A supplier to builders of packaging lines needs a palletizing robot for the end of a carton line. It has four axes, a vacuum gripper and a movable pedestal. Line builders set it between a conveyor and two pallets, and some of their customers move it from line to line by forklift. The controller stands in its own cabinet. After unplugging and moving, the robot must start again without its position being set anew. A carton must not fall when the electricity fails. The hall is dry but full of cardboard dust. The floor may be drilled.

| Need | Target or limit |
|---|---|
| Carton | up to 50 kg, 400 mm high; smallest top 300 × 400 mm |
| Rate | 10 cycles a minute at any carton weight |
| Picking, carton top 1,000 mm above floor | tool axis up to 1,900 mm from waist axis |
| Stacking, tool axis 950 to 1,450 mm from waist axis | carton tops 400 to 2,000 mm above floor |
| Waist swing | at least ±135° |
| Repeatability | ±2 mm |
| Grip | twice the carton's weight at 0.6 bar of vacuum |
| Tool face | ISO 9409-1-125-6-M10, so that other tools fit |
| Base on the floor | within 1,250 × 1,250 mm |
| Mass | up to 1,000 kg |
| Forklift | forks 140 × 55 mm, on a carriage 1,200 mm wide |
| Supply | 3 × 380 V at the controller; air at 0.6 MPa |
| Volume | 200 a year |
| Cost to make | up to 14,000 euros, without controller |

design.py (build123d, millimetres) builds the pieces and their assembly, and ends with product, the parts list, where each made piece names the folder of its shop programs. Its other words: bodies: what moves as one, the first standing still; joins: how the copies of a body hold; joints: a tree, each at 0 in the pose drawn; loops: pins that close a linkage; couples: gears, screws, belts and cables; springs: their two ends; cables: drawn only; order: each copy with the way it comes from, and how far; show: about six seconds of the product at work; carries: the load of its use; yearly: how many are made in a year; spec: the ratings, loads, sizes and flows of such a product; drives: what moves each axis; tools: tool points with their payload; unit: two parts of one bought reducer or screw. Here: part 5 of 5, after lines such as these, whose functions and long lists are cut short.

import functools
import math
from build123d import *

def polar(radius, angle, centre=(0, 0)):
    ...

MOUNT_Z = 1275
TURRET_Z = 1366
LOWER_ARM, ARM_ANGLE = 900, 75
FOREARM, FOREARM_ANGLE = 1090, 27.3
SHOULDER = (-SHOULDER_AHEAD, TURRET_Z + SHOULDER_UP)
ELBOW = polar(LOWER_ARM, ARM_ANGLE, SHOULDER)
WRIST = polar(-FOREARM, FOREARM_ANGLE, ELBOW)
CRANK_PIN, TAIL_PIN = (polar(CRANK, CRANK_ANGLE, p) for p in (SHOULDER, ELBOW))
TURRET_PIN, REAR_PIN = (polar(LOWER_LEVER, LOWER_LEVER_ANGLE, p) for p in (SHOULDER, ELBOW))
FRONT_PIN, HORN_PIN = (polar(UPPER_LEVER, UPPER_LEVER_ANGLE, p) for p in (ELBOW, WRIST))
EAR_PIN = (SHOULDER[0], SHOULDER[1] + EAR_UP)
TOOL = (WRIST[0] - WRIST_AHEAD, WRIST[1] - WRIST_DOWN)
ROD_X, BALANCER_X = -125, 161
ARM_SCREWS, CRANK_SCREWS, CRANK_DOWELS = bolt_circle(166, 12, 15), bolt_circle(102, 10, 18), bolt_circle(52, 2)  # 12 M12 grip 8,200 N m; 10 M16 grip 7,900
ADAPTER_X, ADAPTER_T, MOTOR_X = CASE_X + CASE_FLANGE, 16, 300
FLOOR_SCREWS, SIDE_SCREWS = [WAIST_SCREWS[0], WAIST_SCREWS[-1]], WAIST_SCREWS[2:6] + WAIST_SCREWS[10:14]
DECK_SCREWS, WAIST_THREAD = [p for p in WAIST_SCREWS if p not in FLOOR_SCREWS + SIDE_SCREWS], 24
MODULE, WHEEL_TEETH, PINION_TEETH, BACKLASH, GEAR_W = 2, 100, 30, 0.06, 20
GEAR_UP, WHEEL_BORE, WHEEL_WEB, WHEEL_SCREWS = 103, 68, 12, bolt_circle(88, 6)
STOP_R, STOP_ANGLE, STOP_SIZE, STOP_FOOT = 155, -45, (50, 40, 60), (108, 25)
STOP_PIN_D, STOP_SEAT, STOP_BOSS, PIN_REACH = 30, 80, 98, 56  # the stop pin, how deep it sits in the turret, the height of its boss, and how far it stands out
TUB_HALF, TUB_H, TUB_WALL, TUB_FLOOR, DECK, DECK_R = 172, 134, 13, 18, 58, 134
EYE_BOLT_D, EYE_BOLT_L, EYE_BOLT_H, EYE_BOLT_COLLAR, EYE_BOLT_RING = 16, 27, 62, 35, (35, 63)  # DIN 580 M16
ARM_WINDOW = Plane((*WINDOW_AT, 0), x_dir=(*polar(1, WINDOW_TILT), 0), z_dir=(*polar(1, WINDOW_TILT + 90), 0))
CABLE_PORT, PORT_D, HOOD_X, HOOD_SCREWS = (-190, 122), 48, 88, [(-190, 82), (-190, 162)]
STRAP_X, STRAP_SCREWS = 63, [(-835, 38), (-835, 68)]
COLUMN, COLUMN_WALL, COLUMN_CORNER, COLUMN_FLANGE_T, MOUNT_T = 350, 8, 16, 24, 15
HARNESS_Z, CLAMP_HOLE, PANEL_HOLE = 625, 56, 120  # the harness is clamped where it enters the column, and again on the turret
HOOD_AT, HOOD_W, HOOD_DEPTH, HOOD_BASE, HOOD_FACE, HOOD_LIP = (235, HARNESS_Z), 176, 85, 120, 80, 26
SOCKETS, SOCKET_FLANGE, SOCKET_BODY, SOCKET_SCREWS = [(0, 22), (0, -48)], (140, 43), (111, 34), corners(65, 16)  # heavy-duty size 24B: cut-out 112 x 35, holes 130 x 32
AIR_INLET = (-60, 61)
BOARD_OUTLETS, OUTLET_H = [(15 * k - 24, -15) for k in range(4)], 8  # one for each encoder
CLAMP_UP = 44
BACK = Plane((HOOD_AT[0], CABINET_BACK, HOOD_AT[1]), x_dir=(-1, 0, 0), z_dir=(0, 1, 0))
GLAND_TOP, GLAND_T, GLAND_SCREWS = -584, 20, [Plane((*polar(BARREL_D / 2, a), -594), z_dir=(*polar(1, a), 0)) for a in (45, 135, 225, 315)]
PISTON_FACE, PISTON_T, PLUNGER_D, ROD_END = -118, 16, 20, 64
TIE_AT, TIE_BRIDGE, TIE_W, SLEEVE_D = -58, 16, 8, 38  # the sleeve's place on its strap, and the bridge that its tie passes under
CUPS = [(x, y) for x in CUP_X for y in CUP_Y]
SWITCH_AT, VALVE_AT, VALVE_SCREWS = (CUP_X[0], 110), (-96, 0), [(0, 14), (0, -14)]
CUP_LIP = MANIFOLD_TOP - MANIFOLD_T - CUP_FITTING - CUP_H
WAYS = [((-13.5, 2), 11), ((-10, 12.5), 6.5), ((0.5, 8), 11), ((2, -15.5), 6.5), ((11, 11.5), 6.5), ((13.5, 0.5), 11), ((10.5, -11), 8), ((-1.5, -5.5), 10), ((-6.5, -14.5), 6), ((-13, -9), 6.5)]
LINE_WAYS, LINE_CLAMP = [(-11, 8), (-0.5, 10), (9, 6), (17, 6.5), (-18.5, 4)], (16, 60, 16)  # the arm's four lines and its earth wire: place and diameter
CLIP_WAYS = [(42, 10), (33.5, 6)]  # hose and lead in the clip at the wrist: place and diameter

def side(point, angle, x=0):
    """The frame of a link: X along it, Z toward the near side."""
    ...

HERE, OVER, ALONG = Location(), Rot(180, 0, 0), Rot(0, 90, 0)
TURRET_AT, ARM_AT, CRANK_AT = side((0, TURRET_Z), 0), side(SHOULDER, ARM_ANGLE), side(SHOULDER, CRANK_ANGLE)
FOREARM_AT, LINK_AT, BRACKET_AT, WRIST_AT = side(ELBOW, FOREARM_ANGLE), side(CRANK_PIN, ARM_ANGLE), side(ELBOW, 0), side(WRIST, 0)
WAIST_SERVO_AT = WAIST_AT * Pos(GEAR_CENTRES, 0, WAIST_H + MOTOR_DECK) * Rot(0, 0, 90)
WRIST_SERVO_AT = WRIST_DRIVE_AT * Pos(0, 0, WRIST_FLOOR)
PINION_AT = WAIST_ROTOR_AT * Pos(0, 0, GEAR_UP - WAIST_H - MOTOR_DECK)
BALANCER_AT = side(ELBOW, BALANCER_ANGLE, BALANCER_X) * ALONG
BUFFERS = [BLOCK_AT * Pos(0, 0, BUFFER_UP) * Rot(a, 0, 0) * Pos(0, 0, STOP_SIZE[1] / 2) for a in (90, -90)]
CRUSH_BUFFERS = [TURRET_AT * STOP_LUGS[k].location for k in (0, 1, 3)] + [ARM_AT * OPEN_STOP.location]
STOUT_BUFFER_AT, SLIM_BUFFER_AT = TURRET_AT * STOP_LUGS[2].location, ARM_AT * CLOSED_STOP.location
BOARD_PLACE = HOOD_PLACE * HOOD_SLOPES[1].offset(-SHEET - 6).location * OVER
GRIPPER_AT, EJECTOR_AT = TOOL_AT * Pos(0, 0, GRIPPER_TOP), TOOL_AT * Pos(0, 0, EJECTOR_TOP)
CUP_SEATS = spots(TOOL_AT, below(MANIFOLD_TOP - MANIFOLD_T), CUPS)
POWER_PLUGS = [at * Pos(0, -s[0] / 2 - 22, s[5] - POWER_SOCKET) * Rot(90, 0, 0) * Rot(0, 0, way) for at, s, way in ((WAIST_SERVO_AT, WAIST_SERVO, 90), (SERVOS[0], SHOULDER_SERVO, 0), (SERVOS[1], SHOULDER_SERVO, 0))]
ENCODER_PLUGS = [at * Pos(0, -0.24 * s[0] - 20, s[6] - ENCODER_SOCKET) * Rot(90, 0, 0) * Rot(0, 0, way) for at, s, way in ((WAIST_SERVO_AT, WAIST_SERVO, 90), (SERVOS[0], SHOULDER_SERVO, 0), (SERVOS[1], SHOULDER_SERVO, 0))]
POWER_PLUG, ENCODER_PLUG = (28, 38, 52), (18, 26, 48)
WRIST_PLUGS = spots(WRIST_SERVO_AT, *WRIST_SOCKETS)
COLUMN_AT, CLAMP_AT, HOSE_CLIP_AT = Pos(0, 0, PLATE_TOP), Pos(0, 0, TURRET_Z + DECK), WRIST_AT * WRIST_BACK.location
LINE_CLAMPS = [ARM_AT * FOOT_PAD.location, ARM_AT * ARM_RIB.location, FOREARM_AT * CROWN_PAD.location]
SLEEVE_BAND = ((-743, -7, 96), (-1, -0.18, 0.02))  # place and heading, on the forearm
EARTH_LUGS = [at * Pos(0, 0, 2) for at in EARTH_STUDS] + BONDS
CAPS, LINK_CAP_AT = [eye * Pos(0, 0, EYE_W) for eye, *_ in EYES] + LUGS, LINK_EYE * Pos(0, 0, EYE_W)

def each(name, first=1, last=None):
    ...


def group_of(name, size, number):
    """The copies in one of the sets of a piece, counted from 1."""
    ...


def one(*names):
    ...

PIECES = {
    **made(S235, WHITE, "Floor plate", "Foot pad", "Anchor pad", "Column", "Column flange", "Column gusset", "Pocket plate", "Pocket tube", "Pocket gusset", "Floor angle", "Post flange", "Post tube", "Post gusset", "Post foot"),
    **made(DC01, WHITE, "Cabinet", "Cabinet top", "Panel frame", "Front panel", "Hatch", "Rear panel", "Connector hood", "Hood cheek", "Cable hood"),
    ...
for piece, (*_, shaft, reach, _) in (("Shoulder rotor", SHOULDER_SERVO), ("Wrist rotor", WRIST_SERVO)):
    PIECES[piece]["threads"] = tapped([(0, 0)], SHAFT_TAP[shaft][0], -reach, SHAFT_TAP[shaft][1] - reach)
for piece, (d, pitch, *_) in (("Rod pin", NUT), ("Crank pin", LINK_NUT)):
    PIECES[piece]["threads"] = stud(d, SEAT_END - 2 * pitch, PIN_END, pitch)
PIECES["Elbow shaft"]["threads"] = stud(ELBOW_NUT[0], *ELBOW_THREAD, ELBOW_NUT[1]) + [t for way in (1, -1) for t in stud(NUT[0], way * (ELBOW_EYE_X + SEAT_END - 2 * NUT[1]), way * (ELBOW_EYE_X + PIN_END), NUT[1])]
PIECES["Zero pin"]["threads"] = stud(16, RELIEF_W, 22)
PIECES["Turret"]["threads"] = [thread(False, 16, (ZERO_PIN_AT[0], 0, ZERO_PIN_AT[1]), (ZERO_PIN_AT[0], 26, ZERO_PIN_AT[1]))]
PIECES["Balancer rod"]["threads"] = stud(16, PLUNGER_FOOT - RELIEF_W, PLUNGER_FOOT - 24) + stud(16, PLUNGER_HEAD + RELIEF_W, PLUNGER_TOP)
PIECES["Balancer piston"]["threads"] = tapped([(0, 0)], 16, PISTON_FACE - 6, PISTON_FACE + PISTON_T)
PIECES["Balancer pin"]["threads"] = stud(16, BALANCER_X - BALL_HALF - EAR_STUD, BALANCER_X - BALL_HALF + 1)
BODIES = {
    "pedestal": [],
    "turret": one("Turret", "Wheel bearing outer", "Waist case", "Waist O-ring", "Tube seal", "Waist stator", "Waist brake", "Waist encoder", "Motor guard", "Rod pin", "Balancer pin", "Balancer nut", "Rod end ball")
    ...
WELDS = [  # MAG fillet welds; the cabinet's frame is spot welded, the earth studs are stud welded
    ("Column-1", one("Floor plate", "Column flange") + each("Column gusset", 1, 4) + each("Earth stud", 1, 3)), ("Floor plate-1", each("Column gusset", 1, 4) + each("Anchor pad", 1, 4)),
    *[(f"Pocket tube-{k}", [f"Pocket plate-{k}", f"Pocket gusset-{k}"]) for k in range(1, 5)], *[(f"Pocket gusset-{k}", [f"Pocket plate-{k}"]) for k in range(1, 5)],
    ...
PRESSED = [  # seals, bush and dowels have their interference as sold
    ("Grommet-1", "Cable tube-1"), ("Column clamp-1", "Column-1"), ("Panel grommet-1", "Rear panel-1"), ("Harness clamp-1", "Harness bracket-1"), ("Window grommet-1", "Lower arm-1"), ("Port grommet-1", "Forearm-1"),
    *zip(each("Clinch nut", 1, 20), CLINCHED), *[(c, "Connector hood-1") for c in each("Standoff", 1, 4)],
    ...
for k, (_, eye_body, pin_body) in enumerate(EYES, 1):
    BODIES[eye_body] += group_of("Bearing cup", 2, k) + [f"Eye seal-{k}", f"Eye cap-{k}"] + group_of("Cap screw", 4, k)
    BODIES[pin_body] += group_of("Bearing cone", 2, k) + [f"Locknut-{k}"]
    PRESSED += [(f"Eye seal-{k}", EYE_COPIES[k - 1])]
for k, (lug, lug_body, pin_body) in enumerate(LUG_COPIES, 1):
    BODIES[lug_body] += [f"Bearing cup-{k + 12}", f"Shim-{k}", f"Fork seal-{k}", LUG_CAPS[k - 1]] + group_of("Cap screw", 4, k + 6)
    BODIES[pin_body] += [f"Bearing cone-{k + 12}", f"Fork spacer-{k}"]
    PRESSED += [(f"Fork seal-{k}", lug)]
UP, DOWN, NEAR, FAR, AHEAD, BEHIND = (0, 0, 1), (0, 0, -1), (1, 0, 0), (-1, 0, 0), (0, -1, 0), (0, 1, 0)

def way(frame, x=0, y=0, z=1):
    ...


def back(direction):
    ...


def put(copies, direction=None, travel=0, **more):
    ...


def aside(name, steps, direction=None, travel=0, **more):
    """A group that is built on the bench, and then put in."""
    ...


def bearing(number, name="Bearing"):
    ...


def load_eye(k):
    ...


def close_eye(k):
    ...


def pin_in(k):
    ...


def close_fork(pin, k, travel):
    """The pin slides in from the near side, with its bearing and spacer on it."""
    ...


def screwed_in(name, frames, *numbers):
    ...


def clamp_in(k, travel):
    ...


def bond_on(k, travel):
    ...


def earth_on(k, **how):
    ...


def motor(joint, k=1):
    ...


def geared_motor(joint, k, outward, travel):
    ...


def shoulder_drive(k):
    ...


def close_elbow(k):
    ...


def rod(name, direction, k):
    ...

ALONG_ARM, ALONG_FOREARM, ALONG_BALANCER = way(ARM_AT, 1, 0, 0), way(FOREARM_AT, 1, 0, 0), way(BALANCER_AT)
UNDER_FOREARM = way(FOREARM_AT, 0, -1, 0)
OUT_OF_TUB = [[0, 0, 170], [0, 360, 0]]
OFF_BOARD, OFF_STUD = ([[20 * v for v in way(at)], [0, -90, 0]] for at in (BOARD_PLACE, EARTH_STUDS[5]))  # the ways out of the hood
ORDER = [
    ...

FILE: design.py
    *aside("stand", [put("Floor plate-1"), put("Column-1", UP, 20), put(each("Column gusset", 1, 4), UP, 20), put("Column flange-1", UP, 20), put(each("Anchor pad", 1, 4), DOWN, 20), put(each("Earth stud", 1, 3), BEHIND, 10), put(each("Dowel", 1, 2), UP, 20)], UP, 20),
    *aside("cabinet", [put("Cabinet-1"), put("Panel frame-1", BEHIND, 700), put("Floor angle-1", DOWN, 40), put("Floor angle-2", DOWN, 40), put("Earth stud-4", FAR, 10), put("Cabinet top-1", UP, 20), put(each("Clinch nut", 1, 4), BEHIND, 10), put(each("Clinch nut", 5, 8), FAR, 10)], UP, 1250),
    put(each("Angle screw", 1, 4), path=[[0, 0, 60], [0, 650, 0]]), put("Column clamp-1", BEHIND, 20),
    *[step for k in (1, 2, 3) for step in earth_on(k, direction=BEHIND, travel=15)], *earth_on(4, path=[[-15, 0, 0], [0, 120, 0]]),
    *aside("rear panel", [put("Rear panel-1"), put("Earth stud-5", AHEAD, 10), *earth_on(5, direction=AHEAD, travel=15), put(each("Clinch nut", 9, 12), FAR, 10), put(each("Clinch nut", 13, 16), NEAR, 10), put(each("Clinch nut", 17, 20), AHEAD, 10), put("Panel grommet-1", BEHIND, 10)], BEHIND, 50),
    put(each("Panel screw", 9, 12), NEAR, 14), put(each("Panel screw", 13, 16), FAR, 14),
    *[step for k in range(1, 5) for step in aside(f"pocket {k}", [put(f"Pocket plate-{k}"), put(f"Pocket tube-{k}", UP, 20), put(f"Pocket gusset-{k}", UP, 90)], UP, 20)],
    put(each("Pocket screw", 1, 16), UP, 55),
    *aside("waist", [
        put("Mounting plate-1"), put(each("Dowel", 3, 4), UP, 20), put("Port O-ring-1", UP, 10), put(one("Waist carrier", "Waist case", "Waist input"), UP, 15), put(each("Carrier screw", 1, 9), DOWN, 40), put("Tube O-ring-1", DOWN, 15), put("Cable tube-1", DOWN, 180), put(each("Tube screw", 1, 4), DOWN, 20),
        put("Waist wheel-1", UP, 60), put(each("Wheel screw", 1, 6), UP, 25), put(one("Wheel bearing inner", "Wheel bearing outer"), UP, 40), put("Waist O-ring-1", UP, 75),
        put("Stop block-1", path=[[0, 0, 17], [*polar(80, STOP_ANGLE), 0]]), put(["Zero block-1", "Grease plug-7"], BEHIND, 15), put(each("Zero block screw", 1, 2), BEHIND, 45),
    ], UP, 40),
    put(each("Mounting screw", 1, 12), UP, 40), put(each("Block screw", 1, 4), UP, 70), *screwed_in("Buffer", BUFFERS, 1, 2),
    *aside("turret", [put("Turret-1"), put(one("Stop pin", "Zero pin"), DOWN, STOP_SEAT + 5), put("Stop screw-1", UP, 40), put(each("Eye bolt", 1, 2), UP, EYE_BOLT_L + 5), put("Strut screw-1", NEAR, 20),
                      *screwed_in("Crush buffer", CRUSH_BUFFERS, 1, 2, 3), *screwed_in("Stout crush buffer", [STOUT_BUFFER_AT], 1)], UP, 130),
    put(each("Turret screw", 1, len(DECK_SCREWS)) + each("Turret side screw", 1, len(SIDE_SCREWS)), path=OUT_OF_TUB), put(each("Turret floor screw", 1, 2), UP, 90), put("Tube seal-1", UP, 25), put("Grommet-1", UP, 15), put("Grease plug-1", UP, 15), *bond_on(1, 15),
    *aside("harness clamp", [put("Harness bracket-1"), put("Harness clamp-1", UP, 20)], path=OUT_OF_TUB), put(each("Harness screw", 1, 4), UP, 16),
    *aside("waist servo", [put(motor("Waist")), put("Waist pinion-1", DOWN, 45), put("Pinion screw-1", way(PINION_AT, 1, 0, 0), 12)], UP, 130),
    put(each("Waist servo screw", 1, 4), UP, 30), put(one("Power plug", "Encoder plug"), BEHIND, 20),
    *aside("lower rod", rod("Lower rod", ALONG_ARM, 1), ALONG_ARM, 150), *pin_in(1), *close_eye(1),
    *aside("lower arm", [
        put("Lower arm-1"), *clamp_in(1, 200), *bond_on(2, 200), *bond_on(3, 200), *clamp_in(2, 100), put("Window grommet-1", way(ARM_AT * ARM_WINDOW.location), 15), *screwed_in("Crush buffer", CRUSH_BUFFERS, 4), *screwed_in("Slim crush buffer", [SLIM_BUFFER_AT], 1),
        put("Crank-1", path=[[58, 0, 0], [0, *polar(300, -35)]]), put(one("Crank bearing inner", "Crank bearing outer"), FAR, 35),
        put("Bearing retainer-1", FAR, 15), put(each("Retainer screw", 1, 6), FAR, 16), put("Crank pin-1", FAR, 100), put(each("Pin screw", 17, 20), FAR, 20),
        *aside("rear link", [put("Rear link-1"), put(bearing(1, "Link"), FAR, 30), put("Link seal-1", FAR, 15), put(bearing(2, "Link"), NEAR, 30)], NEAR, 130),
        put("Link nut-1", NEAR, 15), put("Link cap-1", NEAR, 15), put(group_of("Cap screw", 4, len(CAPS) + 1), NEAR, 22),
    ], way(side(SHOULDER, 135), 1, 0, 0), 500),
    *aside("crank reducer", [put(["Shoulder case-2", "Crank output-1"]), put(each("Dowel", 5, 6), NEAR, 25), put("Grease plug-10", NEAR, 12)], FAR, 140), put(each("Crank screw", 1, len(CRANK_SCREWS)), NEAR, 50),
    *aside("arm reducer", [put(one("Shoulder case", "Shoulder output")), put(one("Hub O-ring", "Arm O-ring") + ["Grease plug-9"], FAR, 12)], NEAR, 140), put(each("Arm screw", 1, len(ARM_SCREWS)), NEAR, 120),
    *shoulder_drive(1), *shoulder_drive(2),
    *aside("forearm", [put("Forearm-1"), put("Port grommet-1", path=[[-70, 0, 0], [50 * v for v in ALONG_FOREARM], [150 * v for v in UNDER_FOREARM]]), *clamp_in(3, 170), *bond_on(4, 170)], back(UNDER_FOREARM), 200),
    put("Elbow seal-1", NEAR, 80), *aside("elbow shaft", [put("Elbow shaft-1"), put(bearing(1, "Elbow"), FAR, 320), put("Elbow spacer-1", FAR, 300)], NEAR, 330),
    put("Elbow spacer-2", FAR, 140), put("Elbow seal-2", FAR, 135), put(bearing(2, "Elbow"), FAR, 100), put("Elbow nut-1", FAR, 80), *close_elbow(1), *close_elbow(2),
    *close_fork("Tail pin", 1, 100),
    *aside("elbow bracket", [put("Elbow bracket-1"), *load_eye(6)], FAR, 60), *close_eye(6), *pin_in(2), *close_eye(2),
    *aside("wrist", [
        put("Wrist housing-1"), *aside("wrist reducer", [put(one("Wrist case", "Wrist output")), put("Wrist O-ring-1", UP, 30)], DOWN, 35), put(each("Wrist case screw", 1, 12), DOWN, 30),
        *geared_motor("Wrist", 1, UP, 180), put(each("Wrist servo screw", 1, 4), UP, 25), put(each("Wrist plug", 1, 2) + ["Grease plug-6", "Hose clip-1"], BEHIND, 12), put("Clip screw-7", BEHIND, 14),
        put("Wrist cover-1", NEAR, 150), put(each("Clip screw", 5, 6) + one("Spare coupling"), NEAR, 16),
        put("Port O-ring-2", DOWN, 10), *aside("tool flange", [put("Tool flange-1"), put("Tool dowel-1", DOWN, 20), put("Grease plug-8", FAR, 15)], DOWN, 15), put(each("Flange screw", 1, 6), DOWN, 35),
    ], AHEAD, 150),
    *close_fork("Wrist pin", 2, 175),
    *aside("upper rod", rod("Upper rod", back(ALONG_FOREARM), 3), UP, 120), *pin_in(3), *close_eye(3), *pin_in(4), *close_eye(4),
    *aside("balancer", [
        put("Balancer head-1"), put("Balancer eye-1", ALONG_BALANCER, 20), put("Balancer tube-1", back(ALONG_BALANCER), 20), put("Balancer liner-1", back(ALONG_BALANCER), 530), *load_eye(5),
        *aside("spring pack", [put("Balancer rod-1"), put("Balancer piston-1", ALONG_BALANCER, 30), put("Balancer spring-1", back(ALONG_BALANCER), 520),
                               *aside("gland", [put("Balancer gland-1"), put("Gland bush-1", back(ALONG_BALANCER), 30)], back(ALONG_BALANCER), 70), put(one("Rod end", "Rod end ball"), back(ALONG_BALANCER), 30)], back(ALONG_BALANCER), 520),
        *[put(copy, way(BALANCER_AT * face.location), 20) for copy, face in zip(each("Gland screw", 1, 4), GLAND_SCREWS)],
    ], NEAR, 130, turn={"at": (0, *ELBOW), "axis": NEAR, "angle": -10}),
    *close_eye(5), put("Balancer pin-1", NEAR, 82), put(each("Ear screw", 1, 4), NEAR, 16), put("Balancer nut-1", FAR, 24),
    *aside("post", [put("Post foot-1"), put("Post tube-1", UP, 20), put(each("Post gusset", 1, 4), UP, 20), put("Post flange-1", UP, 20)], DOWN, 20), put(each("Tool screw", 1, 6), DOWN, 35),
    *aside("gripper", [
        put("Manifold-1"), put(each("Cup fitting", 1, len(CUPS)), DOWN, 12), put(each("Suction cup", 1, len(CUPS)), DOWN, 14), put("Gasket-1", UP, 10), put(each("Gasket spacer", 1, 10), UP, 10), put("Gripper plate-1", UP, 10), put(each("Gripper screw", 1, 10), UP, 35),
        put(one("Valve", "Vacuum switch", "Sensor bracket", "Ejector O-ring"), UP, 15), put(each("Valve screw", 1, 2) + each("Bracket screw", 1, 2), UP, 45),
        put(one("Ejector", "Ejector inlet cap", "Ejector outlet cap"), UP, 120), put("Ejector fitting-1", AHEAD, 12),
    ], DOWN, 120),
    put(each("Foot screw", 1, 4), UP, 60),
    put(one("Cable hood", "Sleeve strap", "Sleeve clip"), NEAR, 15), put(each("Clip screw", 1, 4) + ["Clip screw-8"], NEAR, 16), put(one("Sleeve tie", "Sleeve band"), in_place="tied"),
    put("Motor guard-1", BEHIND, 200), put(each("Guard screw", 1, 2), NEAR, 16), put(each("Guard screw", 3, 4), FAR, 16),
    *aside("hood", [
        put("Connector hood-1"), put("Hood cheek-1", FAR, 10), put("Hood cheek-2", NEAR, 10), put(each("Standoff", 1, 4), back(way(BOARD_PLACE)), 12), put("Earth stud-6", path=OFF_STUD), *earth_on(6, path=OFF_STUD),
        put("Battery board-1", path=OFF_BOARD), put(each("Board screw", 1, 4), path=OFF_BOARD), put(one("Power socket", "Signal socket", "Air inlet"), BEHIND, 30),
        put(each("Socket screw", 1, 8), AHEAD, 10), put("Air inlet nut-1", AHEAD, 22),
    ], BEHIND, 20),
    put(each("Panel screw", 17, 20), BEHIND, 14), put("Hatch-1", NEAR, 10), put(each("Panel screw", 5, 8), NEAR, 14),
    *aside("front panel", [put("Front panel-1"), put(each("Pull", 1, 2), AHEAD, 25), put(each("Pull screw", 1, 4), BEHIND, 10)], AHEAD, 30), put(each("Panel screw", 1, 4), AHEAD, 14),
]


# ---- Cables
def stop(body, frame, point, direction):
    return [body, tuple((frame * Pos(point)).position), way(frame, *Vector(direction).normalized())]


def riser(k, start):
    """From a socket through the rear panel, the clamp in the column's wall and the hollow waist to the clamp on the turret; the 0.9 m between the clamps take the waist's twist."""
    (x, y), hood, top = WAYS[k][0], BACK.location, TURRET_Z + DECK + CLAMP_UP
    return [stop("pedestal", hood, start, (0, 0, -1)), stop("pedestal", hood, (6 - x, y + 18, -5), (0.15, -0.15, -1)), stop("pedestal", HERE, (118 + x * 0.5, 268 - x * 0.8, HARNESS_Z + y), (-1, -0.55, 0)),
            *[stop("pedestal", HERE, (x, COLUMN / 2 + out, HARNESS_Z + y), AHEAD) for out in (4, -14)], stop("pedestal", HERE, (x, y, HARNESS_Z + 220), UP), stop("pedestal", HERE, (x, y, MOUNT_Z - 20), UP), stop("turret", HERE, (x, y, top - 14), UP), stop("turret", HERE, (x, y, top + 4), UP)]


def pole(socket, k):
    """Each lead is made up and tested with its plug and its own module of 34 x 15, which passes the waist's tube and clips into the socket's frame."""
    return (SOCKETS[socket][0] + 15 * (k - 2.5), SOCKETS[socket][1], HOOD_DEPTH - 22)


def battery_pair(k):
    """It leaves its encoder's lead at the back of the module, and plugs into an outlet of the battery board."""
    x, y, z = pole(1, k)
    return [stop("pedestal", BACK.location, (x, y, z), DOWN), stop("pedestal", BOARD_PLACE, (*BOARD_OUTLETS[k], OUTLET_H), DOWN)]


def into(frame, size):
    return stop("turret", frame, (0, -1.1 * size[1], size[2]), (0, 1, 0))


def to_waist_servo(z):
    return [stop("turret", HERE, (-75, 45, z - 20), (-0.5, 0.8, 0.2)), stop("turret", HERE, (-108, 180, z), BEHIND)]


def to_shoulder(hand, y, z, *more):
    return [stop("turret", HERE, (hand * 75, y - 5, z - 6), (hand, 0.1, 0.4)), stop("turret", HERE, (hand * 160, y, z), (hand, 0, 0)), stop("turret", HERE, (hand * 270, y - 55, z - 4), (hand, -0.8, 0)), *[stop("turret", HERE, (hand * x, *p), (hand, -0.5, 0.6)) for x, *p in more]]


# Between its tie and its clip the sleeve sags in under the forearm, deep enough to stay slack with the forearm right down
WRIST_LOOP = [("forearm", (-930, -50, 42), (-1, -0.45, -0.2)), ("wrist", (58, -55, 90), (-1, 0.25, 1.5))]
SLEEVE = [("forearm", (-275, 108, 108), (-1, -0.35, 0)), ("forearm", (-430, 50, 100), (-1, -0.25, 0)), ("forearm", (-640, 12, 94), (-1, -0.18, 0)), ("forearm", *SLEEVE_BAND), ("forearm", (-835, STRAP_SCREWS[0][1] + TIE_AT, 98), (-1, -0.05, 0.02)),
          *WRIST_LOOP, ("wrist", (-38, -24.5, 120), (-1, 0.75, 0)), ("wrist", (-52, -14, 120), (-1, 0.75, 0))]
FRAMES = {"forearm": FOREARM_AT, "wrist": WRIST_AT}


def clamp_to_clamp(k):
    """Through the three clamps of the arm; a loop between the last two feeds the elbow as it opens, and is still slack at its stop."""
    across = LINE_WAYS[k][0]
    foot, rib, crown = ([stop(body, at, (ahead * x, across, LINE_CLAMP[2] / 2), (ahead, 0, 0)) for x in (-9, 9)] for body, at, ahead in zip(("lower arm", "lower arm", "forearm"), LINE_CLAMPS, (1, -1, -1)))
    loop = [((-130, 74), (1, 0.9)), ((-25, 100), (1, 0)), ((20, 142), (0, 1)), ((-25, 184), (-1, 0))]
    return [*foot, stop("lower arm", ARM_AT, (480, 50, across), (1, -0.12, 0)), *rib, stop("lower arm", ARM_AT, (800, 46, across), (0.2, 1, 0)), stop("lower arm", ARM_AT, (809, 84, across), (0.25, 1, 0)),
            *[stop("forearm", FOREARM_AT, (*point, across), (*heading, 0)) for point, heading in loop], *crown]


def to_lower_arm(x):
    return [stop("turret", HERE, (x, -25, TURRET_Z + 190), (0, -0.5, 1)), stop("lower arm", ARM_AT, (0, 0, x), (1, 0.45, 0))]


def up_the_arm(k):
    """From the turret through both arms and the sleeve; k is the line's place among the four."""
    across, (a, b) = LINE_WAYS[k][0] - 3, polar(8, 45 + 90 * k)
    return [*to_lower_arm(28 + across), *clamp_to_clamp(k), stop("forearm", FOREARM_AT, (CABLE_PORT[0] + 12, CABLE_PORT[1] - across, 66), (-0.35, 0, 1)),
            stop("forearm", FOREARM_AT, (CABLE_PORT[0] - 26, CABLE_PORT[1] - across, 100), (-1, 0, 0.15)), *[stop(body, FRAMES[body], (x, y + a, z + b), heading) for body, (x, y, z), heading in SLEEVE]]


def at_lug(body, k, way):
    """Where an earth wire leaves (-1) or enters (1) its lug."""
    return stop(body, EARTH_LUGS[k], (0, -23, 3), (0, way, 0))


def to_wrist_servo(k):
    y = WRIST_PLUGS[k].position.Z - WRIST[1]
    return [stop("wrist", WRIST_AT, (-88, y + 6, 96), (-0.1, 0.5, -1)), stop("wrist", WRIST_PLUGS[k], (0, 0, 14), (0, 0, -1))]


COIL_AT, COIL_R, COIL_PITCH, COIL_QUARTERS = (-56, -86), 31, 24, 26  # a twin spiral of 1.2 m; a full turn of the tool draws 0.8 m


def to_gripper(k, end):
    """Hose (0) and lead (1) side by side: along the wrist's floor, clear of the forearm, through the clip and down the spiral to the valve."""
    off, fall = 9 * k, COIL_PITCH / (2 * math.pi * COIL_R)
    coil = [(polar(COIL_R, -90 * q, COIL_AT), -112 - off - COIL_PITCH * q / 4, polar(1, -90 * q - 90)) for q in range(COIL_QUARTERS)]
    return [stop("wrist", WRIST_AT, (-66 + off, 44, 118), (-0.1, 1, -0.4)), stop("wrist", WRIST_AT, (-84 + off, 82 + off, 82), (-0.5, 0, -1)), stop("wrist", WRIST_AT, (-102 + off, 44, 46), (0.1, -1, -0.45)),
            stop("wrist", WRIST_AT, (0.7 * off - 88, 0.7 * off, -20), (0.45, -0.3, -1)), *[stop("wrist", HOSE_CLIP_AT, (CLIP_WAYS[k][0], y, 7), (0, -1, 0)) for y in (10, -8)],
            *[stop("wrist", WRIST_AT, (x, y, z), (dx, -fall, dz)) for (x, z), y, (dx, dz) in coil], stop("gripper", GRIPPER_AT, end, DOWN)]


def cable(d, finish, *runs):
    return {"d": d, "finish": finish, "through": [s for run in runs for s in run]}


ORANGE, GREEN, EARTH = "#d9531c rubber", "#1c5a3a rubber", "green-yellow plastic"

# Supply: the controller stands in a cabinet of its own (3 x 380 V, 6.4 kVA) and holds the four drives, the brake relays and the
# two-channel stop circuit, whose contactors cut the drives and drop the brakes; each drive trips on overload. Its rails arrive at the two sockets:
#   power socket:  J1 3 x 380 V, 6.6 A (17 A peak), J2 and J3 11.9 A (28 A peak): orange leads 4 x 2.5 + 2 x 0.5, to the power plugs;
#                  J4 3 x 220 V, 4.8 A (17 A peak): black lead 4 x 0.75 + 2 x 0.5. Each carries its motor's earth and its 24 V, 1 A brake.
#   signal socket: 5 V, 0.2 A and a data pair for each encoder: green leads; 24 V, 0.5 A for the valve and the vacuum switch: grey lead.
#   battery board: 3.6 V, 0.2 mA from its lithium cell, by four pairs that join the encoder leads behind the signal socket,
#                  so that the turn counts are kept with the controller's cable unplugged.
#   earth:         from the power socket to hood and column, and on to cabinet and rear panel, each end on a stud of its own. Turret and wrist are earthed
#                  through their motors' leads, and a wire runs from the turret to the lower arm and on to the forearm.
#   air inlet:     0.6 MPa, 10 mm hose to the valve, and on to the ejector: at -60 kPa a cup holds about 30 N, and all 54 hold 1,600 N.
#                  A carton of 50 kg, 400 high, peels off the outer row at 6.3 m/s2 sideways. For a factor of 2 on that row, the controller
#                  limits the side acceleration, swing included, by the carton's mass: 1.8 m/s2 with 50 kg, 4.8 with 30 kg, 8.6 with 20 kg.
CABLES = [
    cable(11, ORANGE, riser(2, pole(0, 0)), to_waist_servo(1540), [into(POWER_PLUGS[0], POWER_PLUG)]),
    cable(11, ORANGE, riser(5, pole(0, 1)), to_shoulder(1, 6, 1528), [into(POWER_PLUGS[1], POWER_PLUG)]),
    cable(11, ORANGE, riser(0, pole(0, 2)), to_shoulder(-1, 6, 1528), [into(POWER_PLUGS[2], POWER_PLUG)]),
    cable(6.5, GREEN, riser(1, pole(1, 0)), to_waist_servo(1585), [into(ENCODER_PLUGS[0], ENCODER_PLUG)]),
    cable(6.5, GREEN, riser(4, pole(1, 1)), to_shoulder(1, 20, 1516, (405, -82, 1545)), [into(ENCODER_PLUGS[1], ENCODER_PLUG)]),
    cable(6.5, GREEN, riser(9, pole(1, 2)), to_shoulder(-1, 20, 1516, (405, -82, 1545)), [into(ENCODER_PLUGS[2], ENCODER_PLUG)]),
    cable(8, "black rubber", riser(6, pole(0, 3)), up_the_arm(0), to_wrist_servo(0)),
    cable(6.5, GREEN, riser(3, pole(1, 3)), up_the_arm(3), to_wrist_servo(1)),
    cable(6, "dark grey rubber", riser(8, pole(1, 4)), up_the_arm(2), to_gripper(1, (VALVE_AT[0], 56, 32))),
    cable(10, "black rubber", riser(7, (*AIR_INLET, HOOD_DEPTH - 18)), up_the_arm(1), to_gripper(0, (VALVE_AT[0], 0, 42))),
    cable(SLEEVE_D, "#b4b0c2 fabric", [stop(body, FRAMES[body], point, heading) for body, point, heading in SLEEVE]),
    cable(8, "white plastic", [stop("gripper", GRIPPER_AT, p, heading) for p, heading in (((VALVE_AT[0], -46, 16), AHEAD), ((-88, -140, 17), (0.3, -1, 0)), ((-40, -182, 17), NEAR), ((0, -147, 17), BEHIND))]),
    cable(4, "dark grey rubber", [stop("gripper", GRIPPER_AT, p, heading) for p, heading in (((VALVE_AT[0], 68, 20), BEHIND), ((-108, 96, 52), (-0.6, 0.6, 0.4)), ((*SWITCH_AT, 30), DOWN))]),
    *[cable(2.5, "dark grey rubber", battery_pair(k)) for k in range(len(BOARD_OUTLETS))],
    cable(4, EARTH, [stop("pedestal", BACK.location, pole(0, 4), (0, 0, -1)), stop("pedestal", BACK.location, (38, 26, -5), (0.15, -0.15, -1)), stop("pedestal", EARTH_LUGS[0], (10, -80, 50), (-0.3, 0.4, -1)), at_lug("pedestal", 0, 1)]),
    cable(4, EARTH, [at_lug("pedestal", 1, -1), stop("pedestal", EARTH_LUGS[1], (40, -120, 14), (0, -1, 0.15)), at_lug("pedestal", 3, 1)]),
    cable(4, EARTH, [at_lug("pedestal", 2, -1), stop("pedestal", EARTH_LUGS[2], (0, -130, 92), UP), at_lug("pedestal", 4, 1)]),
    cable(4, EARTH, [stop("pedestal", BACK.location, pole(0, 5), DOWN), stop("pedestal", BACK.location, (58, 62, 32), (0.2, 1, 0)), at_lug("pedestal", 5, 1)]),
    cable(4, EARTH, [at_lug("turret", 6, -1), stop("turret", HERE, (40, -42, TURRET_Z + 100), UP)], to_lower_arm(7), clamp_to_clamp(4)[:2], [stop("lower arm", LINE_CLAMPS[0], (38, -31, 6), (0, -1, 0)), at_lug("lower arm", 7, 1)]),
    cable(4, EARTH, [at_lug("lower arm", 8, -1), stop("lower arm", LINE_CLAMPS[0], (110, LINE_WAYS[4][0], -4), (1, 0, 0.1))], clamp_to_clamp(4)[2:], [stop("forearm", LINE_CLAMPS[2], (-38, -31, 6), (0, -1, 0)), at_lug("forearm", 9, 1)]),
]


def hinge(name, on, moves, at, axis=NEAR, **more):
    return {"name": name, "type": "hinge", "on": on, "moves": moves, "at": at if len(at) == 3 else (0, *at), "axis": axis, **more}


def loop(first, second, point, x=0):
    return {"between": [first, second], "at": (x, *point), "axis": NEAR}


product = {
    "name": "Four-axis palletizing robot, 50 kg",
    "yearly": 200,
    "pieces": PIECES,
    "bodies": BODIES,
    "joins": [[a, b, "weld"] for a, others in WELDS for b in others] + [[a, b, "press"] for a, b in PRESSED]
    + [[a, b, "snap"] for a, b in zip(each("Suction cup", 1, len(CUPS)), each("Cup fitting", 1, len(CUPS)))] + [["Sleeve tie-1", "Sleeve strap-1", "tie"]],
    "joints": [  # the controller also keeps the angle between the two arms from 31 to 154 degrees, so J3 has its whole range only with J2 well forward
        hinge("J1", "pedestal", "turret", (0, 0, TURRET_Z), UP, range=[-160, 160]),  # the stop pin meets its buffers at 162
        hinge("J2", "turret", "lower arm", SHOULDER, range=[58 - ARM_ANGLE, 170 - ARM_ANGLE]),  # 32 back to 80 forward
        hinge("J3", "turret", "crank", SHOULDER, range=[-13 - FOREARM_ANGLE, 110 - FOREARM_ANGLE], after={"J2": 66}),  # forearm 13 up to 110 down
        hinge("elbow", "lower arm", "forearm", ELBOW),
        hinge("crank pin", "crank", "rear link", CRANK_PIN),
        hinge("bracket", "lower arm", "elbow bracket", (-BALANCER_X, *ELBOW)),
        hinge("lower rod", "turret", "lower rod", (ROD_X, *TURRET_PIN)),
        hinge("wrist pitch", "forearm", "wrist", WRIST),
        hinge("upper rod", "elbow bracket", "upper rod", (ROD_X, *FRONT_PIN)),
        hinge("balancer", "lower arm", "balancer", (BALANCER_X, *ELBOW)),
        {"name": "plunger", "type": "slide", "on": "balancer", "moves": "plunger", "at": tuple((BALANCER_AT * Pos(0, 0, GLAND_TOP)).position), "axis": back(ALONG_BALANCER)},
        hinge("J4", "wrist", "gripper", (0, *TOOL), UP, range=[-360, 360]),
        hinge("waist input", "turret", "waist input", (0, 0, MOUNT_Z + GEAR_UP), UP),
        hinge("J1 rotor", "turret", "J1 rotor", tuple(WAIST_SERVO_AT.position), UP),
        hinge("J2 rotor", "turret", "J2 rotor", (MOTOR_X, *SHOULDER)),
        hinge("J3 rotor", "turret", "J3 rotor", (-MOTOR_X, *SHOULDER)),
        hinge("J4 rotor", "wrist", "J4 rotor", tuple(WRIST_SERVO_AT.position), UP),
    ],
    "loops": [loop("rear link", "forearm", TAIL_PIN), loop("lower rod", "elbow bracket", REAR_PIN, ROD_X), loop("upper rod", "wrist", HORN_PIN, ROD_X), loop("plunger", "turret", EAR_PIN, BALANCER_X)],
    "couples": [
        {"follows": "waist input", "drive": "J1", "ratio": -36.75, "between": ["Waist input-1", "Waist carrier-1"], "unit": True},
        {"follows": "J1 rotor", "drive": "waist input", "ratio": -WHEEL_TEETH / PINION_TEETH, "between": ["Waist pinion-1", "Waist wheel-1"]},
        {"follows": "J2 rotor", "drive": "J2", "ratio": 129, "between": ["Shoulder input-1", "Shoulder output-1"], "unit": True},
        {"follows": "J3 rotor", "drive": "J3", "ratio": 129, "between": ["Shoulder input-2", "Crank output-1"], "unit": True},
        {"follows": "J4 rotor", "drive": "J4", "ratio": 81, "between": ["Wrist input-1", "Wrist output-1"], "unit": True},
    ],
    "springs": [{"copy": "Balancer spring-1", "from": ["balancer", tuple((BALANCER_AT * Pos(0, 0, GLAND_TOP)).position)], "to": ["plunger", tuple((BALANCER_AT * Pos(0, 0, PISTON_FACE)).position)]}],
    # J1 and J4 are limited by their motors, J2 and J3 by their reducers; with 50 kg, J2 holds 1,200 N m beside its balancer, and J3 1,000.
    # Rated torques hold up to the motors' rated speeds, which for J1 to J3 are half the greatest.
    # The grip sets the pace: 7 cycles a minute with 50 kg, 10 with 20 kg, and 15 with light cartons on short paths.
    # At full reach 50 kg load the waist's bearing with 2,900 N m, so there the controller keeps the lift to 0.3 g, inside that bearing's 3,920 N m.
    "drives": [
        {"joint": "J1", "by": motor("Waist")[:2], "rated": 1050, "peak": 2640, "speed": 145, "brake": True},
        {"joint": "J2", "by": motor("Shoulder", 1)[:2], "rated": 1568, "peak": 3920, "speed": 135, "brake": True},
        {"joint": "J3", "by": motor("Shoulder", 2)[:2], "rated": 1568, "peak": 3920, "speed": 135, "brake": True},
        {"joint": "J4", "by": motor("Wrist")[:2], "rated": 155, "peak": 412, "speed": 300, "brake": True},
    ],
    "tools": [{"on": "Manifold-1", "at": (0, TOOL[0], TOOL[1] + CUP_LIP), "payload_kg": 50}],
    "carries": [{"on": ["Manifold-1"], "newtons": 490}],
    # On a level floor it stands by itself at full reach with its load; to work it is fenced in and held down by four M24 anchors, which belong to the site
    "cables": CABLES,
    "order": ORDER,
    "show": [
        {"move": {"J2": 52, "J3": 34}, "seconds": 0.9},
        {"move": {"J2": 20, "J3": -10}, "seconds": 0.9},
        {"move": {"J1": 100, "J4": -190, "J2": 45, "J3": -15}, "seconds": 1.8},
        {"move": {"J2": 68, "J3": 22}, "seconds": 0.9},
        {"move": {"J2": 30, "J3": -8}, "seconds": 0.7},
        {"move": {"J1": 0, "J2": 0, "J3": 0, "J4": 0}, "seconds": 1.2},
    ],
    "spec": {
        "grams": 720000,
        "mates": [["Tool flange-1", "PCD 125"]],
        "flows": [{"of": "air", "bar": -0.6, "in": tuple((CUP_SEATS[0] * Pos(0, 0, 4)).position), "out": tuple((GRIPPER_AT * Pos(0, 0, -3)).position), "bore": 3}],  # from a cup to the ejector
    },
}
